We are a consumer brand that sells gift toys through supermarkets and has them made under contract. For next season we want a toy robot for children from three years up: the child pulls a cord and lets go, and the robot rolls away with its LED lights flashing.

1. Volume is 200,000 a year.
2. Cost ex works is at most USD 2.40, with cells fitted.
3. It stands 200 mm tall, to match our range. With its arms down it fits a tray 130 mm wide and 120 mm deep. Mass is at most 200 g, for freight.
4. One pull takes no more than 350 mm of cord and 5 N. It gives a run of at least 2 m on a hard floor, at no more than 0.5 m/s. The cord goes back in by itself.
5. Face, chest and belly light up while it runs, then go out unaided. Shaking in freight must not set them off, and they must still work after a year in the carton.
6. The supply is 4.5 V, as in our other light-up toys. A parent can change the cells with a household screwdriver; a child cannot reach them.
7. The arms are posed by hand, from hanging to at least 90 degrees forward, and stay there.
8. Under EN 71-1, whatever a child can grip takes a 90 N pull for ten seconds, and the toy survives five drops from 850 mm.
9. It stays upright on a 10 degree slope.
10. The body is white with see-through coloured details. No colour may rub off.
11. The maker is a toy injection moulder with hand assembly. Its toolroom builds no tool with more than two side actions, and its benches do no adjusting.

## Design

## What one pull has to pay for

At the 200 g limit, with rolling resistance at 5% of the weight, the toy needs 0.2 × 9.81 × 0.05 = 0.10 N, or 0.2 J over 2 m. The child may put in at most 5 N × 0.35 m = 1.75 J. Energy is plentiful. The hard parts are storing it cheaply, returning the cord and keeping the pace down. The structural cases are 90 N on hand, ear and ring, and the drops.

## Choices weighed

| Question | Chosen | Alternative and why it loses |
|---|---|---|
| Energy store | Spiral strip spring | Electric motor: 0.05 W at the wheels, at 20% efficiency, draws 55 mA at 4.5 V. That means bigger cells and a motor, against the cost aim |
| | | Flywheel: a 15 g disc of 20 mm needs about 10,000 rpm to hold 0.4 J, and the cord still needs a return spring |
| Front support | One wheel on the centre line | Two wheels: four contacts, so an uneven floor can unload a driven wheel |
| Lamp trigger | Switch worked by the gears | Jolt switch: freight sets it off |
| Gearing | Two stages of 2:1 | One 4:1 stage: with a 14-tooth pinion it needs a 28 mm wheel, wider than the spring |

## Spring, drum and gears

The cord lies in two layers on an 11.8 mm spool, at a mean radius of 6.62 mm. A 300 mm pull is therefore 7.2 turns. Gears of 36:18 and 28:14 raise the speed fourfold, and 25 mm wheels give 7.21 × 4 × π × 25 = 2,270 mm.

The spring is hardened strip, 0.1 × 8 mm and about 1,350 mm long. At 1,400 MPa it gives 1,400 × 8 × 0.1² / 6 = 18.7 N mm with the cord out. Over 7.2 turns this falls by 206,000 × 0.00067 × 45.3 / 1,350 = 4.6, to 14.1 N mm. The child feels at most 18.7 / 6.3 = 3.0 N, on the inner layer of cord, plus friction. With a third lost in the gears, the weakest push at the floor is 14.1 / 4 / 12.5 × 2/3 = 0.19 N, against the 0.10 N needed. The cord's tie to the drum ends the pull at 37.8 coils; the spring would be tight at 40.7.

A nylon pawl on the drum clicks over a ratchet in the drum gear during the pull and drives it on the return. With the cord home, it lets the toy coast. If the toy is pushed backwards the cord can go slack, so the spring's pocket runs on round the spool. The 0.3 to 0.4 mm gap at the flanges is too narrow for 0.8 mm cord.

A 90 N pull bends the 2 mm drum shaft. As a plain beam over 24 mm it sees 90 × 24 / 4 / 0.785 = 690 MPa, which hard-drawn wire takes, as it yields above 1,000 MPa.

## Holding the pace

Unbraked, the surplus push would race the toy. Gears of 26:10 and 25:11 turn a rubber flyweight 5.9 times as fast as the axle, and its shoes rub in a cup of the motor case. I expect about 0.4 m/s, still to be tested.

## Wheels that survive a drop

The axle is soft cold-headed steel. From the motor's walls to a wheel's middle it would overhang 10 to 11 mm. A ribbed saddle on each side cuts that to 3.2 mm once a knock bends the axle. Three wheels make the toy easier to tip, so four skids hang 1.5 mm above the floor to catch it.

## Shells, neck and arms

Head and body each split into a front and a rear half that draw along one direction. The neck's flange, the ears' flanges, the shoulder pegs and the base plate are trapped as the halves close, which saves screws. Main walls are 1.35 mm.

The arms must hold without adjustment. A hard friction fit would follow every scatter of the mouldings, so a 2 mm sponge washer is squeezed to 1.35 mm behind the body wall. A 10 g arm with its weight 35 mm out needs only 3.4 N mm.

At the palm the outward test pull acts 52 mm from the shoulder axis. On a hollow 11 mm peg that would be 90 × 52 / 119 = 39 MPa in bending, close to the yield of ABS. At the fingertips, about 65 mm out, it would be 49 MPa, which is past it. The peg is therefore 12 mm thick round its 6 mm core, with a 16 mm flange. That gives 90 × 52 / 159 = 29 MPa at the palm and 90 × 65 / 159 = 37 MPa at the fingertips: below yield, but with little to spare. These sums leave out the notches. The step to the collar is drawn sharp and the fillet at the flange is 0.6 mm; by handbook factors that nearly doubles the stress there, past yield. The peg needs fuller fillets at both ends, and more thickness or a tougher plastic if they don't suffice. This remains a weak spot.

## Lights and wiring

Three LR1130 cells in series give 4.5 V. They sit in a box in the back, under a lid with a toe and a captive screw. In the carton a strip of film, 5 × 28 × 0.1 mm, parts the first cell from its contact and leads out through a slit in the lid. The model shows the toy unpacked, with the slit but without the film. One LED stands behind the belly, one behind the chest and one in the head.

An eccentric on the drum gear shuts a leaf switch once a turn. At 0.4 m/s a turn takes 0.8 s and each closing keeps the flasher chip awake for two seconds, so the flashing starts within the first turn and lasts through the run. Three keyed plugs join cells, switch and head LED to the board. The head is fixed, so no wire crosses a moving joint.

## Materials and what their processes ask

| Pieces | Material | Process and its demand |
|---|---|---|
| Head, body and arm halves, base plate, motor case and cover, cell lid | ABS | Injection moulded; draft, thin even walls; side action for the pin's hole in the base plate |
| Ears | Clear green ABS | Injection moulded; pegs along the draw. PS would crack in falls |
| Visor, belly window, chest lens, shoulder inserts | Dyed PS | Injection moulded; the first three have pegs for staking |
| Drum, drum gear, axle gear, governor spindle, cord guide, front wheel | Acetal | Injection moulded; gates off the running faces; side actions for drum and guide |
| Pull ring | Acetal | Injection moulded; side action |
| Pawl, idler gear, step gear | PA6 | Injection moulded; runs well on acetal |
| Drive wheels | PP | Injection moulded; side actions |
| Tyres, flyweight | TPE | Injection moulded; stretched on |
| Spring | Spring steel | Coiled from strip |
| Axle | Steel C10C | Cold headed, knurled, zinc plated |
| Cell contacts | Phosphor bronze | Stamped, nickel plated |
| Board | FR4 | Etched, parts placed |

Shafts, fork pin, screws, cord, sponge washers, cells, pull tab, LEDs, leaf switch and connectors are bought.

## Order of assembly and service

1. Wind the spring on the drum, thread the cord through its guide, and tie it to ring and drum.
2. Put the gear shafts, the governor and the drum in the case, then slide in the guide. The ring, resting in the guide's mouth, now holds the spring's preload.
3. Add pawl, gears, axle and switch; close the motor, press on the wheels and screw it to the base plate, in which the front wheel is already pinned.
4. Stake the visor into the head front and close the head round the ears. Cement the arm halves round their inserts and stick on the washers.
5. Stake lens and window into the body front; screw in the board. Lay in base, head and arms, and push in the plugs.
6. Pass the ring flat through the slot in the body rear, close with four screws, lay the pull tab on its contact, fit the cells and swing the lid in over the tab.

Only the cells are meant to be serviced.

## Check against the brief

| Need | Verdict |
|---|---|
| 200,000 a year | Moulding suits it; cavities and bench time still to be planned |
| 200 mm tall; tray | Met: 200 high, 114 wide of 130, 103 deep of 120 with the ring |
| Mass 200 g | To be weighed. I aim at 150 g; a first tally gives about 167 g |
| Cord 350 mm; returns | Length met, 300 mm. Return to be tested: the cord runs in only as the wheels turn |
| Pull 5 N | To be tested; about 3.3 N with friction |
| Run 2 m; 0.5 m/s | To be tested; gearing gives 2.27 m, about 0.4 m/s expected |
| Lights; freight | To be tested; a jolt alone should not wake them, but wheels that roll in the carton would. A film pull tab between cells and contact, led out through a slit in the lid, keeps the circuit open until the toy is unpacked; that it draws out with the lid shut is to be tested |
| A year in the carton | To be tested; 1 µA × 8,760 h would use 9 mAh, which the pull tab saves |
| 4.5 V; cell access | Voltage met; one screw opens the lid. That it stays shut in the drops is to be tested |
| Arms to 90 degrees | Range met, 123 degrees; holding to be tested |
| 90 N pull | To be tested. With the arm gripped at its fingertips the 12 mm shoulder peg sees 37 MPa, a little below yield, but its notches take it past, so it must be changed first. A PP ring would yield and draw oval, so the ring is of acetal and 4 mm thick: 90 × 9 / π / 6.28 = 41 MPa, where acetal yields at about 65 |
| Drops | To be tested |
| 10 degree slope | To be tested; about 12 degrees estimated |
| Colours | Met but for the chest lens: dyed through, no paint; opaque shoulder inserts would not be see-through details, so they are moulded in the visor's clear blue PS. The lens is still a deep red that passes light without being clear; it must become clear red, unless the buyer accepts it |
| Side actions; no adjusting | Met: two each on drum, cord guide and drive wheels, one each on pull ring and base plate; no adjusting |
| USD 2.40 | Not costed; pieces, cells and bench time must be priced before tools are ordered. Spring drive, dyed plastics and trapped joints serve it |

There is no slip clutch: the gears take whatever a child forces through the wheels. Whether their teeth bear it is open. Their stress at the torque that makes the tyres slip under a child's hand has to be worked out; if it is too high, a clutch must go in.

design.py (build123d, millimetres) builds the pieces and their assembly, and ends with product, the parts list, where each made piece names the folder of its shop programs. Its other words: bodies: what moves as one, the first standing still; joins: how the copies of a body hold; joints: a tree, each at 0 in the pose drawn; flexible: thin and springy; stops: copies that meet at the end of a range; couples: gears, screws, belts and cables; followers: pushed along until they touch; rolls: how it runs on the floor; springs: their two ends; cables: drawn only; order: each copy with the way it comes from, and how far; show: about six seconds of the product at work; along: threaded on before the wire is fixed; bends: pressed aside as the other moves; in_place: wound, tied or threaded where it sits; yearly: how many are made in a year; spec: the ratings, loads, sizes and flows of such a product; turn: leaves its place by turning; drives: what moves each axis. Part 1 of 3:

FILE: design.py
"""Pull-cord toy robot with a spring motor and a flashing lamp. It faces -y; its left hand is at +x."""
import math
from bisect import bisect
from collections import namedtuple
from functools import cache
from itertools import accumulate

from build123d import *


# A form is a smooth body through flat sections. Its rows are (z, centre x, half width, front depth, back depth).
# full: 2 gives ellipses, 3 well filled ones, a pair holds for front and back; tilt lifts each section along x; lean moves it forward below the elbow;
# across: the sections stand along x, and the rows are (x, centre z, half height, front depth, back depth); start: the angle at which a section begins.
Form = namedtuple("Form", "rows full tilt lean across start", defaults=(2, 0, 0, False, 80))

WALL = 1.35
ARM_WALL = 1.25
DRAFT = 0.75
GROOVE = 0.35           # depth of seam lines and of the seats for the lenses
PLAY = 0.15

# Tapping screws 2.2 and their bosses
SCREW_D, SCREW_SHORT, SCREW_LONG = 2.2, 6.5, 9.5
PILOT_D, CLEAR_D, BOSS_D, WELL_D = 1.75, 2.5, 4.4, 4.9
WELL_FLOOR = 1.6
PIN_D, PIN_GRIP = 2.0, 2.8       # moulded pins that locate one half shell on the other
STAKE_D, STAKE_HEAD_D, STAKE_HEAD_H = 2.2, 4.0, 0.8     # staked pegs of the lenses

# Head
HEAD_Y = -4
HELMET = Form(((126, 0, 9, 9, 9), (127.5, 0, 21.5, 25, 22), (130, 0, 26, 33, 27), (134, 0, 30, 36.5, 30.5), (141, 0, 32.5, 39, 33.5), (149, 0, 34, 41, 35), (158, 0, 34, 40.5, 35.5),
               (167, 0, 32.8, 37.5, 34.5), (175, 0, 30.2, 33.5, 32), (182, 0, 26.2, 28, 27.5), (188, 0, 20.5, 21, 21), (192, 0, 13, 13, 13), (194, 0, 4, 4, 4)))
FACE = Form(((136, 0, 28, 32, 30), (150, 0, 31, 35.5, 30), (160, 0, 31.5, 36.5, 30), (170, 0, 30.5, 35, 30), (184, 0, 26, 30, 28)))
CREST = Form(((176, 0, 4, 27, 24), (182, 0, 6.5, 29.5, 26.5), (187, 0, 8.5, 29.5, 27), (192, 0, 10, 28, 25), (196, 0, 7, 22, 20), (199, 0, 3.5, 11, 10), (200, 0, 0.6, 1.5, 1.5)), 2.5)
RIDGE = Form(((188, 17, 5, 18, 18), (193, 17, 5.5, 20.5, 20), (197, 17.5, 5.5, 17.5, 17), (200.5, 18, 3.5, 9.5, 9.5), (202, 18, 0.6, 1.5, 1.5)), 2.2, -0.55)
# Outlines are (x, z), from the top centre round the left side to the bottom centre; paths are (x, z, half width)
FACE_OUTLINE = ((0, 172.5), (8, 172.2), (16, 170.8), (23, 168.6), (27.6, 166.2), (29, 163), (28.9, 157.5), (28, 153), (25, 150.7), (17, 149.2), (8, 148), (0, 147.2))
FACE_BEVEL = 0.22
BROW, BROW_H = ((0, 174.2, 6.2), (8, 173.8, 6), (16, 172.3, 5.6), (23, 170, 4.8), (28, 167.7, 3.2), (30.6, 165.8, 1.6)), 3.6
JAW_LINE = ((8, 134, 0.5), (16, 134.3, 0.5), (22.5, 136, 0.5), (26.5, 140.5, 0.5), (28.5, 146.5, 0.5))
MOUTH_W, MOUTH_TOP, MOUTH_BOTTOM, MOUTH_H = 13.6, 142.8, 133, 1.1
MOUTH_GROOVES = (139.8, 137.5, 135.2)
BADGE_Z, BADGE_W, BADGE_L = 187.3, 9, 11.5
VISOR_OUTLINE = ((0, 170.7), (7, 170.3), (12.5, 169.1), (15.6, 167.3), (16.5, 164.5), (16.2, 159), (14.3, 154.2), (10.5, 151.7), (5.5, 150.3), (0, 149.9))
EYE_Z, EYE_D = 160.4, 6.2
VISOR_R, VISOR_T, VISOR_RIM_W, VISOR_RIM_H = 30, 1.1, 1.7, 0.35
MESH_W, MESH_H, MESH_WEB, MESH_DEPTH = 2.2, 3, 0.3, 0.25
VISOR_PEGS = ((-10.5, EYE_Z), (10.5, EYE_Z))
EAR_X, EAR_Z, EAR_R, COLLAR_R = 34.3, 157.7, 14.5, 16.8
EAR_FLANGE_R, EAR_FLANGE_T, EAR_KEY_W = 15.4, 1.2, 3
EAR_FLANGE_Z = -1.2 - PLAY
EAR_DOME_H, EAR_PEG_D, EAR_PEG_ROOT_R = 6, 3.4, 0.3
EAR_PEGS = ((12.3, 12, 7.6), (7.2, 8, 9.9), (0, 1, 10.8))      # ring radius, count, height of the tips over the collar
NECK_R, NECK_FLANGE_R, NECK_KEY_W, NECK_SEAT_T, NECK_WALL = 11, 13, 4, 2, 2.7
HEAD_SCREWS, HEAD_SCREW_Y = ((-20, 176), (20, 176)), -8
HEAD_PINS = ((-21, 135), (21, 135))
VISOR_WINDOW_W, VISOR_WINDOW_H = 11, 17
EYE_LED_Y, LED_POST_D, LED_POST_BORE, LED_POST_SLOT = 9, 8.2, 4.6, 3.6      # the eye's LED stands between the ears, on a post of the rear shell

# Body; its seam lies at y = 0
SHOULDER_X, SHOULDER_Z, NECK_Z = 31, 112, 125
CHEST = Form(((91, 0, 28, 32, 23), (94, 0, 31.5, 36.3, 26.3), (104, 0, 31.8, 36.5, 26.5), (112, 0, 30.3, 36, 25.5), (118, 0, 27.5, 33, 22.5), (122, 0, 22.5, 28, 18.5), (126.5, 0, 14, 18, 11)), 2.05)
YOKE = Form(((17, 113.5, 6, 19, 13), (21, 112.5, 10, 24.3, 17.5), (25, 111, 11.3, 22.5, 17), (29, 109.3, 12.5, 18, 14.5), (33, 108, 12, 13, 11.5)), 2.4, across=True)
WAIST = Form(((46, 0, 27, 22, 20), (55, 0, 29, 26, 21.5), (63, 0, 29.5, 29.5, 23), (74, 0, 30, 32.5, 24), (86, 0, 30, 35, 25), (99, 0, 29, 34, 24.5)), 2.05, start=100)
LEG = Form(((14, 12, 22, 32, 26), (36, 12, 22, 32, 26), (48.5, 11.5, 21.5, 31.8, 25), (52, 11.5, 21.2, 31.3, 24.8), (53.6, 11.5, 19.7, 29.5, 23.3), (54.4, 11.5, 13, 22, 17)), 2.25, 0.24)
FOOT = Form(((17, 16.5, 22, 39, 28.5), (27, 16.5, 21.7, 39.3, 28.5), (32, 16, 21.7, 38.5, 28.3), (37, 15.3, 21.7, 36, 27.8), (40, 14.8, 21.5, 33.3, 27), (42, 13.5, 16, 27, 22)), (2.55, 2.1))
WING = Form(((16, 16.5, 23.1, 40, 29.5), (27, 16.5, 22.7, 40.3, 29.5), (38, 16, 21.6, 38, 29), (52, 15, 20.3, 34, 27)), (2.55, 2.1), start=100)
WING_EDGE = ((-35.5, 16), (-35.3, 22), (-33, 32), (-27.5, 40), (-15, 45), (0, 48), (10, 44), (18, 34), (21, 16))        # (y, z)
HEEL = Form(((17.5, 0, 21, 10, 29.5), (36, 0, 21, 10, 29.5), (46, 0, 19, 10, 27), (53, 0, 16, 10, 19)), 2.6, start=260)        # room for the motor
PLINTH = Form(((6.5, 0, 42, 46, 40), (19.5, 0, 42, 46, 40), (21.1, 0, 41.6, 45.5, 39.5), (22, 0, 40.3, 44, 38), (22.3, 0, 37, 40, 34), (22.8, 0, 27, 30, 24)), (2.5, 2), start=110)
PLINTH_BOTTOM, PLINTH_TOP = 7.8, 22.2
LENS_OUTLINE = ((0, 116.8), (7, 116.5), (13, 115.2), (17.5, 112.5), (20, 108.3), (19.9, 104), (17.6, 101.3), (14.3, 101.9), (10.8, 104.8), (6.5, 108), (0, 109.4))
LENS = Form(((94, 0, 31.5, 35.5, 26), (102, 0, 32, 37.7, 26), (110, 0, 31.3, 38.2, 26), (115, 0, 29.5, 36.6, 26), (123, 0, 24, 28, 20)), 2.05)
LENS_RIM_W, LENS_RIM_H = 5, 1.6
LENS_PEGS = ((-14.5, 108.5), (14.5, 108.5))
BELLY_OUTLINE = ((0, 93.5), (6.5, 93.2), (11.8, 89.8), (16, 85.5), (17.6, 79.5), (17.6, 73.3), (14.7, 69.6), (10, 66), (5.3, 63.1), (0, 62.6))
BELLY_BARS = ((87.4, 8), (82.6, 14), (76.8, 15), (71.2, 11))     # z, half length
BELLY_TABS = ((9, 87.2, 90.2), (4.6, 64.6, 68.6), (16.2, 73.5, 79))      # x, from z, to z
BELLY_PEGS = ((0, 91.5), (0, 66))
LENS_T = 1
BELT_LINE = ((16.5, 67.6, 0.4), (23, 69.6, 0.4), (29.4, 70.4, 0.4))
BUCKLE_LINE = ((17.4, 56.5, 0.4), (17.4, 67.2, 0.4))
BELT_STUD_X, BELT_STUD_Z, BELT_STUD_D = 13, 61.5, 7
KNEE_X, KNEE_Z, KNEE_D = 17.7, 48.5, 6.6
KNEE_BAR = ((11.4, 42.3, 0.8), (24, 42.9, 0.8))
VENTS = (((7.8, 38.8), (18, 39.7), (28.2, 40)), ((8.6, 36.9), (19.5, 37.7), (28.4, 38)), ((10.4, 34.9), (20, 35.4), (28.6, 35.8)), ((12, 32.4), (21, 32.8), (28.4, 33.4)))
VENT_W, VENT_DEPTH = 1.5, 0.9
VENT_RIM = ((8.4, 35.4, 0.8), (9.5, 32, 0.8), (12.5, 30.3, 0.8), (20, 30.4, 0.8), (27.8, 31.1, 0.8))
BODY_SCREWS, BODY_SCREW_Y = ((-22, 100.2), (22, 100.2), (-25, 44), (25, 44)), -11
BODY_PINS = ((-35, 15.5), (35, 15.5))
PEG_D, PEG_L, PEG_FLANGE_D, PEG_FLANGE_T, PEG_COLLAR_D, PEG_CORE_D, PEG_ROOT_R = 12, 3, 16, 3.2, 13.4, 6, 0.6        # shoulder peg
WASHER_BORE, WASHER_T, WASHER_SQUEEZE = 11.5, 2, 0.65      # sponge washer between the peg's flange and the body
RAMP_DEPTH, RAMP_L = 0.9, 2.5       # ramps at the seam and round the seat squeeze the washer as the shells close
YOKE_RIB_X, YOKE_RIB_T = 21, 1       # ribs in the rear shell tie each shoulder to the screw below it
NECK_BOTTOM = NECK_Z - NECK_SEAT_T - NECK_WALL - 0.2

# Left arm; its origin is where the shoulder axis leaves its inner face. Below the elbow its seam leans forward
ARM_GAP, ELBOW_Z, ELBOW_LEAN = 0.3, -15.5, 0.77
ARM_FACE_T = 2.6        # the wall that carries the peg
PEG_SEAT = -(ARM_GAP + PEG_L + WASHER_T - WASHER_SQUEEZE)
PEG_END = PEG_SEAT - PEG_FLANGE_T
LEFT_ARM_RAISED, ARM_RANGE = 63.5, (-183.5, 123)       # from hanging; at both ends the hand meets the ear
PAULDRON = Form(((-1.5, -4.8, 11.2, 13.5, 12), (7, -4.2, 13, 18.5, 14.5), (14.5, -3.7, 13, 20, 15), (20.5, -3, 10.5, 16.3, 13), (24.5, -2.7, 5.5, 8.5, 7), (25.5, -2.7, 0.8, 1, 1)), 2.4, across=True)
UPPER_ARM = Form(((-26, 14, 7, 7, 4), (-17, 14, 8.8, 12.5, 5.3), (-8, 13.5, 8, 18.5, 3)), 2.6, lean=ELBOW_LEAN, start=100)
FOREARM = Form(((-40, 13.8, 6.5, 6.5, 3.3), (-35, 13.9, 7.7, 9.3, 4.3), (-27, 14.2, 9.5, 13, 5.6), (-21.5, 14.5, 10.3, 15.5, 6.3), (-19.5, 14.5, 9.8, 15.7, 6.1), (-18.5, 14.2, 6.5, 9, 4)), 3.2, lean=ELBOW_LEAN)
CUFF = Form(((-39.2, 13.8, 6.2, 6.5, 3.2), (-38.6, 13.8, 7.8, 8.8, 4.4), (-37.5, 13.8, 8.3, 9.8, 4.9), (-36.5, 13.8, 8.1, 9.9, 4.8), (-35.9, 13.8, 6.5, 7.5, 3.6)), 2.6, lean=ELBOW_LEAN, start=100)
PALM = Form(((-52, 16.5, 4, 4, 1.8), (-48.5, 15.8, 7.4, 8, 3.1), (-43.5, 14.5, 8.4, 10.3, 3.8), (-39.5, 13.8, 7.1, 7.9, 3.9), (-35, 13.8, 5.5, 6, 2.8)), 2.4, lean=ELBOW_LEAN, start=60)
FINGERS = tuple(Form(((tip, x, 0.6, 0.6, 0.5), (tip + 0.7, x, 0.65 * half, 2.9, 1.6), (tip + 2.8, x, half, 6, 2.4), (-49, x, half + 0.2, knuckle, 2.6), (-45, x + pull / 2, half, knuckle + 0.3, 2.5), (-40, x + pull, half - 0.6, 5, 2)),
                     2.3, lean=ELBOW_LEAN) for x, half, tip, knuckle, pull in ((6.9, 2.7, -56, 7, 3.2), (12.6, 2.7, -57.5, 8.3, 0), (16.8, 2.7, -58, 8.5, -1), (20.8, 2.7, -56.5, 7.2, -3.6)))
HAND_ROOM = Form(((-54.2, 16.7, 3.8, 1.6, 0.3), (-52, 16.5, 5, 3, 0.5), (-48.5, 15.3, 6, 5.3, 1.1), (-43.5, 14.5, 6.6, 8, 2), (-39.5, 13.8, 5.6, 6, 2.2), (-35, 13.8, 4.2, 4.2, 1.4)), 2.4, lean=ELBOW_LEAN, start=60)
ELBOW_STUD = Form(((-27.5, 23.6, 0.4, 0.4, 0.4), (-26.8, 23.6, 1.6, 1.7, 1.7), (-25.3, 23.6, 2.2, 2.3, 2.3), (-23.8, 23.6, 1.6, 1.7, 1.7), (-23.1, 23.6, 0.4, 0.4, 0.4)), lean=ELBOW_LEAN)
PAULDRON_LINE = ((1, 0.5, 0.4), (10, 2.8, 0.4), (19, 3, 0.4), (23, 1.6, 0.4))
GRILLE_X, GRILLE_TOP, GRILLE_BOTTOM, GRILLE_RIBS = 14.2, -23, -33, 6
HAND_PLATE = ((11.5, -40.4), (15, -40.2), (18.3, -40.4), (19.5, -43), (19.5, -46), (16, -46.4), (12, -46), (11.3, -43))
INSERT_X, INSERT_L, INSERT_W, INSERT_TOP = 12.3, 15, 9, 9.7
INSERT_FLANGE_Z = 4.8
ARM_PINS = ((PAULDRON, INSERT_X, 2.6), (FOREARM, 14.2, -28), (PALM, 14.5, -43))

# Base plate and wheels
PLATE_Z, PLATE_T, PLATE_LEAD, LEDGE_T = 9.7, 1.3, 0.3, 1.3
LEDGE_X, LEDGE_W, LEDGE_REACH = 12, 9, 2.5
FRONT_WHEEL_Y, FRONT_WHEEL_D, FRONT_WHEEL_W, FRONT_WHEEL_WEB = -39.5, 10, 3.6, 1.4
CHEEK_T, CHEEK_L, FORK_PIN_L = 1.8, 7, 8
PLATE_RIBS = ((-13, 31), (-26, 28))        # y, half length
SKIDS, SKID_D, SKID_Z = ((29, -21), (13, 30)), 5.4, 1.5       # they catch the toy when it starts or leans by 5 degrees
WHEEL_D, WHEEL_W, WHEEL_X, TYRE_T = 25, 5.4, 23.5, 2
RIM_FLANGE_H, RIM_FLANGE_T, TYRE_STRETCH = 0.8, 0.9, 0.35
ARCH_R, HUB_FLOOR = 14, 1.2       # room for each tyre in the rear shell; the floor of each wheel's blind bore
AXLE_Y, AXLE_Z, AXLE_L = 14.5, WHEEL_D / 2, 2 * (WHEEL_X + WHEEL_W / 2 - HUB_FLOOR)
AXLE_COLLAR_X, AXLE_COLLAR_D, AXLE_COLLAR_T, AXLE_SEAT_D, AXLE_SEAT_L, AXLE_POINT = -5.2, 3.4, 1, 2.4, 5.2, 0.3
SADDLE_X, SADDLE_D, SADDLE_RIB_H = 20.3, 4.4, 9       # a ribbed saddle on each side of the motor carries the axle next to its wheel
SHAFT_D, SHAFT_L, SHAFT_X, SHAFT_PLAY = 2, 21.5, -10, 0.3
DRUM_SHAFT_L, DRUM_SHAFT_X = 27, -14
RUNNING_D, SEAT_D, PRESS_D = 2.2, 2.12, 1.98       # holes that run on a shaft, seat one or grip a bought pin's knurl
KNURL_GRIP, KNURL_L = 0.08, 3.8       # the axle's knurls

# Spring motor
# Places are (y, z). Gears are (teeth, profile shift, from x, to x)
MODULE, BACKLASH, WEB_DEPTH = 0.5, 0.14, 1.5
DRUM_GEAR, IDLER_PINION = (36, -0.1, 3, 6.4), (18, 0.1, 3.4, 6.7)
IDLER_WHEEL, AXLE_PINION = (28, -0.25, 6.7, 9.4), (14, 0.25, 1.7, 9.6)
AXLE_WHEEL, STEP_PINION = (26, -0.3, -1.3, 1.7), (10, 0.3, -2.2, 2)
STEP_WHEEL, GOVERNOR_PINION = (25, -0.3, -5.2, -2.2), (11, 0.3, -5.2, -2.3)
IDLER_ANGLE, DRUM_ANGLE, STEP_ANGLE, GOVERNOR_ANGLE = 125, 82, 186, 111       # each seen from the shaft before it


def beside(centre, angle, wheel, pinion):
    distance = MODULE * ((wheel[0] + pinion[0]) / 2 + wheel[1] + pinion[1])
    return centre[0] + distance * math.cos(math.radians(angle)), centre[1] + distance * math.sin(math.radians(angle))


AXLE_AT = (AXLE_Y, AXLE_Z)
IDLER_AT = beside(AXLE_AT, IDLER_ANGLE, IDLER_WHEEL, AXLE_PINION)
DRUM_AT = beside(IDLER_AT, DRUM_ANGLE, DRUM_GEAR, IDLER_PINION)
STEP_AT = beside(AXLE_AT, STEP_ANGLE, AXLE_WHEEL, STEP_PINION)
GOVERNOR_AT = beside(STEP_AT, GOVERNOR_ANGLE, STEP_WHEEL, GOVERNOR_PINION)
CASE_X, CASE_RIM_X, CASE_WALL = -12.5, 11.6, 1.3
CASE_BOSS_X, COVER_BOSS_X, COVER_FACE_X, BOSS_R, END_PLAY = -5.4, 9.8, 13.05, 2.1, 0.2
CASE_SCREWS, CASE_LUG_L = ((0.9, 44.4), (-7.8, 21.4), (24.1, 17)), 7.2
CASE_LIP_H, CASE_LIP_T, WHEEL_ROOM = 1.2, 1.1, 7.45
CASE_FOOT, COVER_FOOT, FOOT_Z, FOOT_T = (-17, AXLE_Y + 5.1), (16, AXLE_Y - 5.1), 17, 1.5      # (x, y) of their screws
POCKET_D, POCKET_WALL, POCKET_X = 22, 1.1, 2.7       # its wall holds the spring and shuts the spool off from the gears
SPRING_T, SPRING_W, SPRING_X, SPRING_HALF_COILS, SPRING_OUTER_R = 0.1, 8, -11.05, 61, 10.93       # its coils are drawn evenly spaced
SPRING_BEND_R, SPRING_LEG, SPRING_SLOT = 0.7, 1.1, 1.1
HOOK_ANGLE, HOOK_R, HOOK_RETURN, HOOK_SLOT = 222, 0.8, 16, 1.2       # the outer end turns back round the pocket's wall and follows it for some degrees
SPRING_STRESS, SPRING_MODULUS = 1400, 206000        # MPa; the strip is formed so that all coils reach this stress together, with the cord right out
HUB_D, HUB_X, SPOOL_D, SPOOL_X, SPOOL_W, SPOOL_WALL, FLANGE_D, FLANGE_T = 6.4, -11.05, 11.8, -1.7, 3.4, 1.4, 21.6, 1
GATE_NOTCH_W, GATE_NOTCH_DEPTH = 1.8, 0.6       # the drum's gate lies sunk in its hub's end, which runs on the case's floor
PAWL_X, PAWL_W, PAWL_T, PAWL_ARC, PAWL_FLATS = 3, 2, 0.8, 100, 3.6
PAWL_ROOT_R, PAWL_MIDDLE_R, PAWL_PRELOAD = 5.3, 5, 0.15
RATCHET_TEETH, RATCHET_R, RATCHET_DEPTH = 12, 7, 0.45
RATCHET_MOUTH_R, RATCHET_LEAD = 7.4, 0.6        # a cone that folds the pawl's arms in
CORD_D, CORD_HOLE, CORD_STROKE, CORD_Z = 0.8, 1.1, 300, DRUM_AT[1]
CORD_R = SPOOL_D / 2 + 0.9 * CORD_D        # mean radius of the two layers
CORD_TURNS = CORD_STROKE / (2 * math.pi * CORD_R)
GUIDE_W, GUIDE_H, GUIDE_Y, GUIDE_D, GUIDE_LIP_R, GUIDE_INNER_LIP_R = 23, 6, 30, 1.5, 1.5, 1.2       # the guide fills the slot in the rear shell through which the ring passes
GUIDE_TONGUE_H, GUIDE_EAR_H, GUIDE_EAR_Y, GUIDE_FLANGE_H, GUIDE_FLANGE_T = 4.4, 6.4, 20.2, 8.8, 1.1
GUIDE_MOUTH_Y, GUIDE_FLANGE_Y = DRUM_AT[0] + POCKET_D / 2 + 0.15, DRUM_AT[0] + POCKET_D / 2 + 0.5 + CASE_WALL
GUIDE_EARS_X = (POCKET_X + 0.7, CASE_RIM_X - CASE_LIP_H - 0.2)
CAM_R, CAM_THROW = 3.4, 1       # an eccentric on the drum gear works the run switch
# The run switch slides into a notch in the case's front wall. Its places are (out, down) from the drum's axis, square to that wall
SWITCH_X, SWITCH_T, SWITCH_ROOT, SWITCH_L, SWITCH_W, SWITCH_NECK, SWITCH_TAIL = 6.8, 3.5, 9, 6.2, 4.4, 2.8, 2.5
LEAF_L, LEAF_W, LEAF_T, LEAF_X, LEAF_PLACES = 12, 2.2, 0.1, 8, (2.65, 3.85)
CUP_D, CUP_DEPTH, SPINDLE_D, SPINDLE_SQUARE = 15, 7.5, 3.2, 2.2
WEIGHT_W, WEIGHT_GAP, WEIGHT_INNER_R, WEIGHT_SPOKE, WEIGHT_NECK = 7, 0.4, 3.8, 1.5, 0.9
WEIGHT_FROM, WEIGHT_TO = -30, -150      # degrees from the spoke
RING_D, RING_T, RING_NOSE = 22, 4, 7
NOSE_D, NOSE_BORE_L, NOSE_EYE_W, NOSE_EYE_L = 5, 3.2, 2, 2.8
RING_Y = GUIDE_Y - GUIDE_LIP_R - NOSE_D / 2 + math.sqrt((NOSE_D / 2 + GUIDE_LIP_R) ** 2 - (GUIDE_D / 2 + GUIDE_LIP_R) ** 2)      # its round nose rests in the guide's mouth

# Lamp, with its cells behind a lid in the back
LID_Y, LID_T, LID_W, LID_BOTTOM, LID_TOP, LID_SCREW_Z = 21.4, 1.4, 18, 66, 89.2, 85.9
TOE_W, TOE_T, TOE_REACH, TOE_SLOT = 5.6, 1.2, 1.4, 3.4
LID_SCREW_L, LID_SCREW_NECK_D, LID_SCREW_NECK_L = 8, 1.5, 2.5       # its thread cuts its way through the lid and is then caught behind it
BOX_W, BOX_DEPTH, BOX_WALL = 12.5, 12.8, 1.25
BOX_FLOOR = LID_Y - BOX_DEPTH
CELL_D, CELL_H, CELLS, CELL_Z = 11.6, 3.1, 3, 77       # IEC LR1130
CELL_Y = BOX_FLOOR + CELL_D / 2
BOARD_W, BOARD_H, BOARD_T, BOARD_Y, BOARD_Z = 24, 36, 1, -10.5, 97
LED_D, LED_PITCH, LEAD_HOLE = 5, 2.54, 0.9
BOARD_LEDS = (-14.4, 14.4)       # behind the belly window and the chest lens, from the board's middle
BOARD_SCREWS = ((-8.5, 2), (8.5, 2))
BOARD_SOCKETS = ((7.5, -6), (-7.5, 9.5), (7.5, 9.5))      # for the cells, the eye and the run switch
SOCKET_W, SOCKET_T, SOCKET_H, SOCKET_OFFSET, SOCKET_PITCH, SOCKET_HOLE = 5.9, 4.5, 6, 0.55, 2, 0.75       # JST PH, two poles
PLUG_W, PLUG_T, PLUG_FLOOR, PLUG_TOP, PLUG_KEY, PLUG_GRIP = 4.8, 3.4, 1.2, 8, 1, 0.04
CONTACT_T, CONTACT_W, CONTACT_L, CONTACT_X = 0.2, 12.2, 12.6, 6.1
TONGUE_W, TONGUE_ROOT, TONGUE_L, TONGUE_ANGLE, TONGUE_TIP, TONGUE_R, TONGUE_GAP = 4, 11.6, 8.3, 8.5, 1, 1, 0.6
TAIL_W, TAIL_L, TAIL_HOLE, TAIL_EYE = 2.6, 5.2, 1, 4
TAB_SLIT_X, TAB_SLIT_W, TAB_SLIT_L, TAB_SLIT_Z = CELLS / 2 * CELL_H, 0.7, 7.8, 78.05       # for a film pull tab 5 wide; longer than that, since the lid swings in over it


def row_at(form, z):
    """The form's row at z, on curves that pass through the given rows and never overshoot them."""
    rows = form.rows
    z = min(max(z, rows[0][0]), rows[-1][0])
    k = min(bisect([r[0] for r in rows], z), len(rows) - 1) - 1
    step = rows[k + 1][0] - rows[k][0]
    t, row = (z - rows[k][0]) / step, [z]
    for c in range(1, 5):
        before, here, after = ((rows[j + 1][c] - rows[j][c]) / (rows[j + 1][0] - rows[j][0]) for j in (max(k - 1, 0), k, min(k + 1, len(rows) - 2)))
        p, q = (2 * here * other / (here + other) if here * other > 0 else 0 for other in (before, after))
        row.append((1 + 2 * t) * (1 - t) ** 2 * rows[k][c] + t * (1 - t) ** 2 * step * p + t * t * (3 - 2 * t) * rows[k + 1][c] + t * t * (t - 1) * step * q)
    return row


def fullness(form, back):
    return form.full[back] if isinstance(form.full, tuple) else form.full


def front_y(form, x, z):
    """Where the form's front lies at x, z."""
    u, w = (z, x) if form.across else (x, z - form.tilt * x)
    _, mid, half, front, _ = row_at(form, w)
    n = fullness(form, False)
    return form.lean * (z - ELBOW_Z) - front * max(1 - abs((u - mid) / half) ** n, 0) ** (1 / n)


def loop(points):
    return Wire([Edge.make_spline([Vector(p) for p in points], periodic=True, parameters=list(range(len(points) + 1)))])


def section(form, w, mid, half, front, back, step=10):
    points = []
    for turn in (math.radians(form.start + k) for k in range(0, 360, step)):
        c, s = math.cos(turn), math.sin(turn)
        n = fullness(form, s > 0)
        r = (abs(c) ** n + abs(s) ** n) ** (-1 / n)
        u, y = mid + half * r * c, form.lean * (w - ELBOW_Z) + r * s * (back if s > 0 else front)
        points.append((w, y, u) if form.across else (u, y, w + form.tilt * u))
    return points


def skinned(sections):
    """A smooth solid through rings of points."""
    skin = Face.make_surface_from_array_of_points([ring + ring[:1] for ring in sections], 0.02, None, 3, 3)
    return Solid(Shell([skin, *(Face(Wire([edge])) for edge in skin.edges() if edge.is_closed)]))


@cache
def lofted(form, wall=0, ends=(0, 0)):
    """The form as a solid, or the room inside a wall. ends: 1 where its first or last row has a wall too."""
    def row(z):
        near = [(row_at(form, z + wall * math.sin(a)), wall * math.cos(a), form.lean * wall * math.sin(a)) for a in (k * math.pi / 24 for k in range(-12, 13))]
        left, right = max(r[1] - r[2] + w for r, w, _ in near), min(r[1] + r[2] - w for r, w, _ in near)
        return z, (left + right) / 2, (right - left) / 2, min(r[3] - w - dy for r, w, dy in near), min(r[4] - w + dy for r, w, dy in near)

    low, high = form.rows[0][0] + wall * ends[0], form.rows[-1][0] - wall * ends[1]
    fine = [r for k in range(121) if min((r := row(low + (high - low) * (1 - math.cos(k * math.pi / 120)) / 2))[2:]) > 0.3]
    run = [0, *accumulate(math.dist(a, b) for a, b in zip(fine, fine[1:]))]
    count = min(max(round(run[-1]), 16), 60)
    spots = [(min(bisect(run, s := run[-1] * k / count), len(run) - 1) - 1, s) for k in range(count + 1)]
    return skinned([section(form, *(a + (b - a) * (s - run[i]) / (run[i + 1] - run[i]) for a, b in zip(fine[i], fine[i + 1]))) for i, s in spots])


def forward(shape, by):
    return shape.moved(Location((0, -by, 0)))


def pair(*shapes):
    """The shapes and their mirror images on the robot's right."""
    return [*shapes, *(s.mirror(Plane.YZ) for s in shapes)]


def whole(half):
    """A symmetric outline from its left half."""
    return (*half, *((-x, z) for x, z in half[-2:0:-1]))


def oval(x, z, width, height, full=2, count=16):
    turns = [(math.sin(t := 2 * math.pi * k / count), math.cos(t)) for k in range(count)]
    return tuple((x + width / 2 * s / (r := (abs(s) ** full + abs(c) ** full) ** (1 / full)), z + height / 2 * c / r) for s, c in turns)


def traced(outline, count=40):
    """Even steps along the smooth, clockwise outline: each point with the direction out of it."""
    laps = Edge.make_spline([Vector(p) for p in (*outline * 3, outline[0])])        # the middle lap has no kink
    return [(laps.position_at(t), laps.tangent_at(t).rotate(Axis.Z, 90)) for t in ((1 + k / count) / 3 for k in range(count))]


def punch(form, outline, taper, grow=0, deep=2, high=2.5):
    """A prism along y that meets the form's front in the outline, and widens by taper for each mm forward."""
    marks = [(p, out, front_y(form, p.X, p.Y)) for p, out in traced(outline)]
    def ring(lift, y=None):
        return loop([((q := p + out * (grow + taper * lift)).X, skin - lift if y is None else y, q.Y) for p, out, skin in marks])

    depths = [skin for *_, skin in marks]
    rings = [ring(-deep, max(depths) + deep + 0.5), ring(-deep), ring(high), ring(high, min(depths) - high - 8)]
    return Solid.make_loft(rings, ruled=True)


def pad(form, outline, height, bevel=0.3):
    """A raised field on the form's front."""
    return punch(form, outline, -bevel, deep=0.5, high=height + 0.4) & forward(lofted(form), height)


def pocket(form, outline, depth, grow=0, high=2.5):
    """What a sunk field takes out of the form's front."""
    return punch(form, outline, 0.06, grow, depth + 0.5, high) - forward(lofted(form), -depth)


def bead(form, path, height, round_ends=True, ways=None):
    """A rounded rib on the form's front along a path of (x, z, half width); with a negative height, what a groove takes out."""
    curve = Edge.make_spline([Vector(p) for p in path], tangents=ways)
    length, widest = curve.length, max(p[2] for p in path)
    count, sections = min(max(round(length / 1.5), 12), 36), []
    for k in range(count + 1):
        t = (1 - math.cos(math.pi * k / count)) / 2 if round_ends else k / count
        at, way = curve.position_at(t), curve.tangent_at(t)
        side = Vector(-way.Y, way.X).normalized()
        size = max(math.sqrt(1 - max(1 - min(t, 1 - t) * length / min(max(at.Z, 1.5), length / 2), 0) ** 2), 0.2) if round_ends else 1
        half, rise = at.Z * size, height * (1.3 * size * at.Z / widest)
        spots = [(at + side * half * math.cos(a), rise * math.sin(a) - 0.3 * height) for a in (math.radians(270 + 22.5 * j) for j in range(16))]
        sections.append([(p.X, front_y(form, p.X, p.Y) - lift, p.Y) for p, lift in spots])
    return skinned(sections)


def stud(form, x, z, width, length, height):
    """An oval dome on the form's front."""
    return bead(form, ((x, z - length / 2, width / 2), (x, z + length / 2, width / 2)), height)


def standing(u, v, start, end, along):
    """The plane at start, at the place u, v across the axis, that looks toward end."""
    def spot(w):
        return Vector({"x": (w, u, v), "y": (u, w, v), "z": (u, v, w)}[along])

    return Plane(spot(start), z_dir=spot(end) - spot(start))


def rod(u, v, tip, root, d, draft=DRAFT, along="y"):
    """A round post, d across at its tip and drafted toward its root."""
    length = abs(root - tip)
    with BuildPart() as post:
        with BuildSketch(Plane.XZ):
            Polygon((0, 0), (d / 2, 0), (d / 2 + length * math.tan(math.radians(draft)), length), (0, length), align=None)
        revolve(axis=Axis.Z)
    return standing(u, v, tip, root, along) * post.part


def bore(u, v, mouth, floor, d, lead=0.3, along="y", seat=0, draft=DRAFT):
    """A hole with a lead-in. It is d across over a short seat, which begins seat below its mouth, and drafted before and after."""
    depth, slope = abs(floor - mouth), math.tan(math.radians(draft))
    wide, end = d / 2 + seat * slope, min(seat + PIN_GRIP + 0.2, depth)
    corners = [(0, -0.1), (wide + lead + 0.1, -0.1), (wide, lead), *([(d / 2, seat)] if seat else []), (d / 2, end), *([(d / 2 - (depth - end) * slope, depth)] if end < depth else []), (0, depth)]
    with BuildPart() as hole:
        with BuildSketch(Plane.XZ):
            Polygon(*corners, align=None)
        revolve(axis=Axis.Z)
    return standing(u, v, mouth, floor, along) * hole.part


def pin(u, v, root, tip, d=PIN_D, along="y"):
    """A pin with a chamfered tip."""
    with BuildPart() as peg:
        Cylinder(d / 2, abs(tip - root), align=(Align.CENTER, Align.CENTER, Align.MIN))
        chamfer(peg.edges().sort_by(Axis.Z)[-1], 0.3)
    return standing(u, v, root, tip, along) * peg.part


def turned(*profile, z=0):
    """A body of revolution about an axis along x, through its corners (x, radius)."""
    with BuildPart() as body:
        with BuildSketch(Plane.XY.offset(z)):
            Polygon(*profile, align=None)
        revolve(axis=Axis((0, 0, z), (1, 0, 0)))
    return body.part


def block(x0, x1, z0, z1, draft=DRAFT):
    """A long block along y whose sides draw in both ways from the seam."""
    with BuildPart() as box:
        with BuildSketch(Plane.XZ), Locations(((x0 + x1) / 2, (z0 + z1) / 2)):
            Rectangle(x1 - x0, z1 - z0)
        extrude(amount=60, taper=draft)
        mirror(about=Plane.XZ)
    return box.part


def window(x, z, width, height, front, back):
    """A light window along y, with round corners; it widens toward the front."""
    with BuildPart() as hole:
        with BuildSketch(Plane.XZ.offset(-front)), Locations((x, z)):
            RectangleRounded(width + 0.4, height + 0.4, min(height / 2, 1.5))
        extrude(amount=front - back, taper=1)
    return hole.part


def prism(z, width, height, tip, root, corner=0, x=0, draft=DRAFT):
    """A block along y, of that width and height at its tip and drafted toward its root."""
    grow = 2 * abs(root - tip) * math.tan(math.radians(draft))
    with BuildPart() as post:
        for y, more in ((tip, 0), (root, grow)):
            with BuildSketch(Plane.XZ.offset(-y)), Locations((x, z)):
                if corner:
                    RectangleRounded(width + more, height + more, corner)
                else:
                    Rectangle(width + more, height + more)
        loft()
    return post.part


def beyond_seam(side):
    """All that lies behind (1) or before (-1) the seam of the head or the body."""
    return Solid.make_box(140, 70, 240, Plane((-70, 35 * (side - 1), -10)))


def seat_y(form, x, z):
    """The flat seat inside the shell, on which the head of a staked peg bears."""
    return round(max(front_y(form, x + dx, z + dz) for dx, dz in ((-2.6, 0), (2.6, 0), (0, -2.6), (0, 2.6))) + WALL + 0.8, 1)


def stake_seats(form, pegs):
    return [rod(x, z, seat_y(form, x, z), -45, STAKE_HEAD_D + 1) for x, z in pegs]


def stake_holes(form, pegs):
    return [rod(x, z, seat_y(form, x, z) + 0.5, -45, STAKE_D + PLAY, 0) for x, z in pegs]


def socket(x, z, mouth, floor, d, outside):
    """A boss in a front shell, with its blind hole."""
    return rod(x, z, mouth, -50, outside, 0.6) - bore(x, z, mouth, floor, d)


def dowel(x, z, shoulder, tip, outside):
    """A post in a rear shell, with a pin on it."""
    return rod(x, z, shoulder, 50, outside, 0.6) + pin(x, z, shoulder + 1, tip)


def well_tube(x, z, face_y):
    """A tube in a rear shell that reaches over the seam and slips over the front shell's screw boss."""
    return rod(x, z, face_y - 1.2, 50, WELL_D + 2.2, 0.6) - bore(x, z, face_y - 1.2, face_y, BOSS_D + 2 * PLAY, 0.2)


def well(x, z, face_y):
    """The hole in that tube, at whose floor the screw's head lies."""
    return rod(x, z, face_y + WELL_FLOOR, 50, WELL_D, 0.6) + rod(x, z, face_y - 0.5, face_y + 2 * WELL_FLOOR, CLEAR_D, 0)


@cache
def head_form(wall):
    """The head's skin, or the room inside its wall."""
    with BuildPart() as head:
        add(lofted(HELMET, wall, (1, 1)))
        add([lofted(CREST, wall, (0, 1)), *pair(lofted(RIDGE, wall, (0, 1)))])
        if not wall:
            add(bead(HELMET, (*((-x, z, w) for x, z, w in BROW[:0:-1]), *BROW), BROW_H))
        add(punch(HELMET, whole(FACE_OUTLINE), FACE_BEVEL, wall, 8, 4.5) - lofted(FACE, wall), mode=Mode.SUBTRACT)
    return head.part


@cache
def head_skin():
    under = NECK_Z - NECK_SEAT_T - 0.3
    with BuildPart() as collar:
        with BuildSketch(Plane.XY.offset(EAR_Z)) as section:
            Polygon((26, 0), (EAR_X + 0.8, 0), (EAR_X - 0.1, COLLAR_R - 0.2), (26, COLLAR_R + 0.6), align=None)
            fillet(section.vertices().group_by(Axis.Y)[-2], 1.2)
        revolve(axis=Axis((0, 0, EAR_Z), (1, 0, 0)))
    with BuildPart() as neck:       # flanged and keyed
        with BuildSketch(Plane.XZ):
            Polygon((0, NECK_BOTTOM - 0.25), (NECK_FLANGE_R, NECK_BOTTOM + 0.05), (NECK_FLANGE_R, under - 0.6), (NECK_FLANGE_R - 0.6, under - 0.1), (NECK_R, under), (NECK_R, NECK_Z + 0.05),
                    (NECK_FLANGE_R - 0.5, NECK_Z + 0.15), (NECK_FLANGE_R, NECK_Z + 0.6), (NECK_FLANGE_R, NECK_Z + 2.2), (0, NECK_Z + 2.2), align=None)
        revolve(axis=Axis.Z)
        with Locations((0, -NECK_R, (under + NECK_Z) / 2)):
            Box(NECK_KEY_W, 3, NECK_Z - under + 1)
    with BuildPart() as mouth:
        add(pad(HELMET, oval(0, (MOUTH_TOP + MOUTH_BOTTOM) / 2, MOUTH_W, MOUTH_TOP - MOUTH_BOTTOM, 8, 32), MOUTH_H))
        add([forward(bead(HELMET, ((0.8 - MOUTH_W / 2, z, 0.65), (MOUTH_W / 2 - 0.8, z, 0.65)), -0.7), MOUTH_H) for z in MOUTH_GROOVES], mode=Mode.SUBTRACT)
    with BuildPart() as badge:
        add(pad(CREST, oval(0, BADGE_Z, BADGE_W, BADGE_L), 0.8))
        add(forward(stud(CREST, 0, BADGE_Z + 0.3, BADGE_W - 2.4, BADGE_L - 2.6, 1.5), 0.8))
    with BuildPart() as head:
        add(head_form(0))
        add([*pair(collar.part), neck.part, mouth.part, badge.part])
        add([*pair(bead(HELMET, JAW_LINE, -0.45)), pocket(FACE, whole(VISOR_OUTLINE), GROOVE, PLAY, 0.4)], mode=Mode.SUBTRACT)
    return head.part


@cache
def head_room():
    """The head's hollow with the way through the neck and a groove for each ear's flange"""
    outer = EAR_X + EAR_FLANGE_Z + PLAY
    inner = outer - EAR_FLANGE_T - 2 * PLAY
    with BuildPart() as seat:
        add(turned((24, 0), (EAR_X + 2, 0), (EAR_X + 2, EAR_R + PLAY), (outer + 0.05, EAR_R + PLAY), (outer - 0.05, EAR_FLANGE_R + PLAY), (inner + 0.05, EAR_FLANGE_R + PLAY), (inner - 0.05, EAR_R - 0.3),
                   (24, EAR_R - 0.3), z=EAR_Z))
        with Locations((inner - 2, 1.3 - EAR_FLANGE_R, EAR_Z)):      # notch for the ear's key
            Box(5, 2.6, EAR_KEY_W + 2 * PLAY)
    with BuildPart() as room:
        add(head_form(WALL))
        add(block(WALL - inner, inner - WALL, HELMET.rows[0][0] + NECK_WALL + 0.5, 210), mode=Mode.INTERSECT)
        add([*pair(seat.part), rod(0, 0, NECK_BOTTOM - 1, NECK_Z + 6, 2 * (NECK_R - NECK_WALL), 0, "z")])
    return room.part


def plinth_outline(inset):
    _, mid, half, front, back = PLINTH.rows[0]
    return Face(loop(section(PLINTH._replace(start=90), 0, mid, half - inset, front - inset, back - inset, 15)))


def plinth(wall):
    with BuildPart() as part:
        if wall:
            extrude(plinth_outline(wall), amount=30, dir=(0, 0, 1))
        else:
            add(lofted(PLINTH))
        add(block(-50, 50, PLINTH_BOTTOM - 2 * wall, PLINTH_TOP - wall if wall else 30), mode=Mode.INTERSECT)
    return part.part


def wing(wall):
    with BuildPart() as side:
        with BuildSketch(Plane.YZ.offset(27 - wall)):
            with BuildLine():
                for half in (WING_EDGE[:6], WING_EDGE[5:]):
                    Spline(*((y - math.copysign(wall, y) * (z < 42) * 1.1, z - wall * (z > 35) * 1.1) for y, z in half))
                Line(*((y - math.copysign(wall, y) * 1.1, z) for y, z in (WING_EDGE[-1], WING_EDGE[0])))
            make_face()
        extrude(amount=20, dir=(1, 0, 0))
        add(lofted(WING, wall), mode=Mode.INTERSECT)
    return side.part


def leg(wall):
    """The left leg with its foot, or the room in them."""
    with BuildPart() as foot:
        add(lofted(FOOT, wall and wall + 0.6 * VENT_DEPTH, (0, 1)))      # thicker behind the vents
        add(wing(wall))
    with BuildPart() as part:
        add(lofted(LEG, wall, (0, 1)))
        if not wall:
            add(pad(LEG, oval(KNEE_X, KNEE_Z - 1, KNEE_D + 3.4, KNEE_D + 5, 2.8), 0.5))
            add(forward(stud(LEG, KNEE_X, KNEE_Z, KNEE_D, KNEE_D, 1.5), 0.5))
            add(forward(stud(LEG, KNEE_X, KNEE_Z, 2.6, 2.6, -0.9), 1.9), mode=Mode.SUBTRACT)
            add(bead(LEG, KNEE_BAR, 0.9))
        add(foot.part)
        if not wall:
            add([bead(FOOT, [(x, z, VENT_W / 2) for x, z in vent], -VENT_DEPTH) for vent in VENTS], mode=Mode.SUBTRACT)
            add(bead(FOOT, VENT_RIM, 0.45))
        split(bisect_by=Plane.YZ)
    return part.part


def torso(wall):
    thick = wall and wall + GROOVE      # the chest carries head, arms and lens
    waist = WAIST._replace(rows=tuple((z, x, half, front - GROOVE, back) for z, x, half, front, back in WAIST.rows)) if wall else WAIST      # thicker behind the window
    with BuildPart() as chest:
        add(lofted(CHEST, thick, (1, 0)))
        add(pair(lofted(YOKE, wall and wall + 0.5)))
        if wall:        # the shoulder faces are as thick as the pegs are long
            add(block(PEG_L - SHOULDER_X, SHOULDER_X - PEG_L, BELLY_OUTLINE[0][1] + wall, NECK_Z - NECK_SEAT_T), mode=Mode.INTERSECT)
        else:
            add(block(-SHOULDER_X, SHOULDER_X, 80, NECK_Z), mode=Mode.INTERSECT)
            rim = [(*tuple(p + out * (LENS_RIM_W / 2 - 0.8))[:2], LENS_RIM_W / 2) for p, out in traced(whole(LENS_OUTLINE), 32)[:17]]
            add(pair(bead(CHEST, ((0, *rim[0][1:]), *rim[1:-1], (0, *rim[-1][1:])), LENS_RIM_H, False, ((1, 0, 0), (-1, 0, 0)))))
            add(pocket(CHEST, whole(LENS_OUTLINE), GROOVE, PLAY), mode=Mode.SUBTRACT)
    with BuildPart() as part:
        add(lofted(waist, wall))
        if not wall:
            add(pair(stud(WAIST, BELT_STUD_X, BELT_STUD_Z, BELT_STUD_D, BELT_STUD_D, 1.3)))
            add(pair(bead(WAIST, BELT_LINE, -GROOVE), bead(WAIST, BUCKLE_LINE, -GROOVE)), mode=Mode.SUBTRACT)
        add(chest.part)
        if not wall:
            add(pocket(WAIST, whole(BELLY_OUTLINE), GROOVE, PLAY), mode=Mode.SUBTRACT)
    return part.part


@cache
def body_form(wall):
    """The body's skin, or the room inside its wall."""
    with BuildPart() as body:
        add(pair(leg(wall)))
        add(plinth(wall))
        add(lofted(HEEL, wall))
        add(torso(wall))
    return body.part


@cache
def body_room():
    """The body's hollow, with the seats for neck, shoulders and base plate and an arch over each tyre"""
    with BuildPart() as ledges:
        with BuildSketch(Plane.XY.offset(PLATE_Z - PLAY - LEDGE_T), Plane.XY.offset(PLATE_Z + PLATE_T + PLAY)):
            with Locations((-LEDGE_X, 0), (LEDGE_X, 0)):
                Rectangle(LEDGE_W, 100)
            add(plinth_outline(WALL + LEDGE_REACH), mode=Mode.SUBTRACT)
        extrude(amount=LEDGE_T, dir=(0, 0, 1))
    with BuildPart() as neck:
        with BuildSketch(Plane.XY.offset(NECK_Z - 3)):
            with Locations((0, HEAD_Y)):
                Circle(NECK_R + PLAY)
            Polygon((-NECK_R - 0.35, 0.5), (-NECK_R - PLAY - 0.05, HEAD_Y - 0.4), (NECK_R + PLAY + 0.05, HEAD_Y - 0.4), (NECK_R + 0.35, 0.5), align=None)
            with Locations((0, HEAD_Y - NECK_R)):
                Rectangle(NECK_KEY_W + 2 * PLAY, 3 + 2 * PLAY)
        extrude(amount=4)
    inside, seat = SHOULDER_X - PEG_L, PEG_D / 2 + 0.1
    with BuildPart() as shoulder:
        add(turned((inside - 0.5, 0), (inside - 0.5, seat + RAMP_DEPTH + 0.5), (inside + RAMP_DEPTH, seat), (SHOULDER_X + 1, seat), (SHOULDER_X + 1, 0), z=SHOULDER_Z))
        with BuildSketch(Plane.XY.offset(SHOULDER_Z)):
            Polygon((inside - 0.2, -RAMP_L - 0.6), (inside + RAMP_DEPTH - 0.05, -0.2), (inside + RAMP_DEPTH - 0.05, 0.2), (inside - 0.2, RAMP_L + 0.6), align=None)
        extrude(amount=PEG_FLANGE_D / 2 + PLAY, both=True)
    with BuildPart() as arch:
        add(turned((WHEEL_X - 4, 0), (WHEEL_X - 4, WHEEL_D / 2), (WHEEL_X - 2.2, ARCH_R), (WHEEL_X + 2.2, ARCH_R), (WHEEL_X + 3.4, WHEEL_D / 2), (WHEEL_X + 3.4, 0), z=AXLE_Z).moved(Location((0, AXLE_Y, 0))))
        split(bisect_by=Plane.XY.offset(AXLE_Z + 4))
        split(bisect_by=Plane.XZ.offset(-AXLE_Y - 4), keep=Keep.BOTTOM)
    with BuildPart() as room:
        add(body_form(WALL))
        add(ledges.part, mode=Mode.SUBTRACT)
        add([neck.part, *pair(shoulder.part, arch.part)])
    return room.part


@cache
def arm_form(wall):
    """The left arm's skin, or the room inside its wall."""
    with BuildPart() as hand:
        for form in (HAND_ROOM,) if wall else (PALM, *FINGERS):
            add(lofted(form))
    with BuildPart() as arm:
        add(lofted(PAULDRON, wall, (0, 1)))
        add(block(wall and ARM_FACE_T, 40, -30, 20), mode=Mode.INTERSECT)
        add(lofted(UPPER_ARM, wall))
        add(lofted(FOREARM, wall, (0, 1)))
        add(hand.part)
    return arm.part


@cache
def arm_skin():
    length = GRILLE_TOP - GRILLE_BOTTOM
    with BuildPart() as grille:
        add(pad(FOREARM, oval(GRILLE_X, GRILLE_TOP - length / 2, 7.5, length, 7, 32), 0.9))
        add([forward(bead(FOREARM, ((GRILLE_X - 2.8, z, 0.4), (GRILLE_X + 2.8, z, 0.4)), -0.5), 0.9)
             for z in (GRILLE_TOP - length * (k + 1) / (GRILLE_RIBS + 1) for k in range(GRILLE_RIBS))], mode=Mode.SUBTRACT)
    with BuildPart() as peg:        # the washer behind its flange draws its collar against the body
        with BuildSketch() as profile:
            Polygon((0.8, 0), (0.8, PEG_COLLAR_D / 2), (0.02 - ARM_GAP, PEG_COLLAR_D / 2), (-ARM_GAP, PEG_D / 2), (PEG_SEAT, PEG_D / 2), (PEG_SEAT - 0.05, PEG_FLANGE_D / 2),
                    (PEG_END + 0.06, PEG_FLANGE_D / 2), (PEG_END, 2), (PEG_END, 0), align=None)
            fillet(profile.vertices().sort_by_distance((PEG_SEAT, PEG_D / 2))[0], PEG_ROOT_R)
        revolve(axis=Axis.X)
    with BuildPart() as arm:
        add(arm_form(0))
        add([lofted(CUFF), lofted(ELBOW_STUD), grille.part, pad(PALM, HAND_PLATE, 0.6), peg.part])
        add(bead(PAULDRON, PAULDRON_LINE, -0.3), mode=Mode.SUBTRACT)
    return arm.part


@cache
def arm_room():
    """The arm's hollow, with the core of its peg and the opening for its insert."""
    with BuildPart() as opening:
        with BuildSketch(Plane.XY.offset(INSERT_FLANGE_Z)), Locations((INSERT_X, 0)):
            Ellipse(INSERT_L / 2 + PLAY, INSERT_W / 2 + PLAY, rotation=180)
        extrude(amount=6)
    with BuildPart() as room:
        add(arm_form(ARM_WALL))
        add([opening.part, rod(0, 0, PEG_END + 1.4, ARM_FACE_T + 1, PEG_CORE_D, 0, "x")])
    return room.part


def hollow(room, beyond, posts):
    """What the skin loses to become a half shell: the room and all beyond the seam, except for the posts that stand there."""
    with BuildPart() as space:
        add(room)
        add(beyond)
        add(posts, mode=Mode.SUBTRACT)
    return space.part


def head_front_hollow():
    return hollow(head_room(), beyond_seam(1), [
        *(socket(x, z, HEAD_SCREW_Y, HEAD_SCREW_Y - SCREW_LONG + 0.3, PILOT_D, BOSS_D) for x, z in HEAD_SCREWS),
        *(socket(x, z, -0.1, -10, PIN_D + PLAY, PIN_D + 2.4) for x, z in HEAD_PINS),
        *stake_seats(FACE, VISOR_PEGS)])


def head_front_openings():
    """Behind the visor: one tall window for the light, and the pegs' holes."""
    return [prism(EYE_Z, VISOR_WINDOW_W, VISOR_WINDOW_H, -32, -42, 4.5), *stake_holes(FACE, VISOR_PEGS)]

def make_head_front():
    with BuildPart() as shell:
        add(head_skin())
        add(head_front_hollow(), mode=Mode.SUBTRACT)
        add(head_front_openings(), mode=Mode.SUBTRACT)
    return shell.part


def head_rear_hollow():
    with BuildPart() as post:       # a seat for the LED's flange, open below for its wires
        add(rod(0, EYE_Z, EYE_LED_Y - 1.2, 45, LED_POST_D, 0.6))
        add([bore(0, EYE_Z, EYE_LED_Y - 1.2, EYE_LED_Y, LED_D + 0.9, 0.2), rod(0, EYE_Z, 46, EYE_LED_Y - 2, LED_POST_BORE - 0.7, 0.6),
             prism(EYE_Z - LED_POST_D / 2, LED_POST_SLOT - 0.8, LED_POST_D - 1, 46, EYE_LED_Y - 2, draft=0.6)], mode=Mode.SUBTRACT)
    return hollow(head_room(), beyond_seam(-1), [*(well_tube(x, z, HEAD_SCREW_Y) for x, z in HEAD_SCREWS), *(dowel(x, z, 0.1, -PIN_GRIP, PIN_D + 1) for x, z in HEAD_PINS), post.part])


def head_rear_openings():
    return [well(x, z, HEAD_SCREW_Y) for x, z in HEAD_SCREWS]


def make_head_rear():
    with BuildPart() as shell:
        add(head_skin())
        add(head_rear_hollow(), mode=Mode.SUBTRACT)
        add(head_rear_openings(), mode=Mode.SUBTRACT)
    return shell.part


def body_front_hollow():
    return hollow(body_room(), beyond_seam(1), [
        *(socket(x, z, BODY_SCREW_Y, BODY_SCREW_Y - SCREW_LONG + 0.3, PILOT_D, BOSS_D) for x, z in BODY_SCREWS),
        *(socket(x, BOARD_Z + z, BOARD_Y - BOARD_T, BOARD_Y - BOARD_T - SCREW_SHORT, PILOT_D, BOSS_D) for x, z in BOARD_SCREWS),
        *(socket(x, z, -0.1, -10, PIN_D + PLAY, PIN_D + 2.4) for x, z in BODY_PINS),
        *stake_seats(CHEST, LENS_PEGS), *stake_seats(WAIST, BELLY_PEGS)])


def body_front_openings():
    """Behind lens and belly window: slots for the light and the pegs' holes"""
    return [*(window(0, z, 2 * half - 2, 2.2, -40, -24) for z, half in BELLY_BARS), window(0, 113, 18, 4, -40, -28), *stake_holes(CHEST, LENS_PEGS), *stake_holes(WAIST, BELLY_PEGS)]


def make_body_front():
    with BuildPart() as shell:
        add(body_form(0))
        add(body_front_hollow(), mode=Mode.SUBTRACT)
        add(body_front_openings(), mode=Mode.SUBTRACT)
    return shell.part


def body_rear_hollow():
    """It has a framed slot for the cord's guide, whose frame takes the pull of the cord from the motor, and the box for the cells"""
    frame_y, middle = GUIDE_FLANGE_Y + GUIDE_FLANGE_T + 0.1, (LID_BOTTOM + LID_TOP) / 2
    with BuildPart() as box:
        add(prism(middle, LID_W + 2 * (PLAY + BOX_WALL), LID_TOP - LID_BOTTOM + 2 * (PLAY + BOX_WALL), LID_Y - BOX_WALL, 30, 2.5))
        add(prism(CELL_Z, BOX_W - 0.25 + 2 * BOX_WALL, BOX_W - 0.1 + 2 * BOX_WALL, BOX_FLOOR - BOX_WALL, LID_Y, 1, draft=0.55))
        add(rod(0, LID_SCREW_Z, LID_Y - LID_SCREW_L - 0.6, LID_Y, BOSS_D))
    post_z = BODY_SCREWS[0][1]
    ribs = pair(prism((post_z + NECK_Z) / 2, YOKE_RIB_T, NECK_Z - post_z, 0.3, 30, x=YOKE_RIB_X, draft=0.55))
    with BuildPart() as space:
        add(hollow(body_room(), beyond_seam(-1), [*(well_tube(x, z, BODY_SCREW_Y) for x, z in BODY_SCREWS), *(dowel(x, z, 0.1, -PIN_GRIP, PIN_D + 1) for x, z in BODY_PINS), box.part, *ribs,
                                                  prism(CORD_Z, GUIDE_W + GUIDE_FLANGE_H - GUIDE_H, GUIDE_FLANGE_H, frame_y, 32, 2)]))
        add([prism(CORD_Z, GUIDE_W + 2 * PLAY, GUIDE_H + 2 * PLAY, GUIDE_Y + 1, frame_y - 1, 1), prism(CORD_Z, GUIDE_W, GUIDE_H, frame_y + 0.9, frame_y - 0.1, 1, draft=35)])
    return space.part


def cell_box_room():
    """The recess for the lid with the slot for its toe, the pocket with the slots for the contacts' tails, and the screw's hole"""
    with BuildPart() as recess:
        add(prism((LID_BOTTOM + LID_TOP) / 2, LID_W + 2 * PLAY - 0.05, LID_TOP - LID_BOTTOM + 2 * PLAY - 0.05, LID_Y - 2, 30, 1.5))
        with BuildSketch(Plane.XZ.offset(-LID_Y)), Locations((0, LID_BOTTOM)):
            Rectangle(2 * LID_W, 4 * LID_W)
            Rectangle(TOE_W + 2 * PLAY, 2 * (TOE_SLOT - PLAY), mode=Mode.SUBTRACT)
        extrude(amount=3, mode=Mode.SUBTRACT)
    with BuildPart() as pit:
        add(prism(CELL_Z, BOX_W - 0.3, BOX_W - 0.15, BOX_FLOOR - 2, LID_Y + 1, draft=0.55))
        with BuildSketch(Plane.XZ.offset(-BOX_FLOOR)), Locations((0, CELL_Z)):
            Rectangle(2 * BOX_W, 2 * BOX_W)
            with GridLocations(2 * CONTACT_X, 1, 2, 1):
                Rectangle(2, TAIL_W + 2 * PLAY, mode=Mode.SUBTRACT)
        extrude(amount=3, mode=Mode.SUBTRACT)
    with BuildPart() as room:
        add([recess.part, pit.part, bore(0, LID_SCREW_Z, LID_Y, LID_Y + LID_T - LID_SCREW_L - 0.7, PILOT_D)])
    return room.part


def body_rear_openings():
    return [*(well(x, z, BODY_SCREW_Y) for x, z in BODY_SCREWS), cell_box_room()]


def make_body_rear():
    with BuildPart() as shell:
        add(body_form(0))
        add(body_rear_hollow(), mode=Mode.SUBTRACT)
        add(body_rear_openings(), mode=Mode.SUBTRACT)
    return shell.part


def seam_y(z):
    return ELBOW_LEAN * min(z - ELBOW_Z, 0)


def beyond_arm_seam(side):
    with BuildPart() as beyond:
        with BuildSketch(Plane.YZ):
            Polygon((0, 40), (0, ELBOW_Z), (seam_y(-80), -80), (80 * side, -80), (80 * side, 40), align=None)
        extrude(amount=60, both=True)
    return beyond.part


def arm_front_hollow():
    mouths = [(form, x, z, seam_y(z - 2.2) - 0.2) for form, x, z in ARM_PINS]
    return hollow(arm_room(), beyond_arm_seam(1), [socket(x, z, mouth, max(mouth - 12, front_y(form, x, z) + 2.2), PIN_D + PLAY, PIN_D + 2.2) for form, x, z, mouth in mouths])


def arm_rear_hollow():
    """The pins stand on posts; the upper post carries the insert."""
    mouths = [(x, z, seam_y(z - 2.2) - 0.2) for _, x, z in ARM_PINS]
    return hollow(arm_room(), beyond_arm_seam(-1), [dowel(x, z, mouth + 0.1, mouth - PIN_GRIP, PIN_D + (2 if z > 0 else 0.6)) for x, z, mouth in mouths])


@cache
def make_left_arm_front():
    with BuildPart() as half:
        add(arm_skin())
        add(arm_front_hollow(), mode=Mode.SUBTRACT)
    return half.part


@cache
def make_left_arm_rear():
    with BuildPart() as half:
        add(arm_skin())
        add(arm_rear_hollow(), mode=Mode.SUBTRACT)
    return half.part
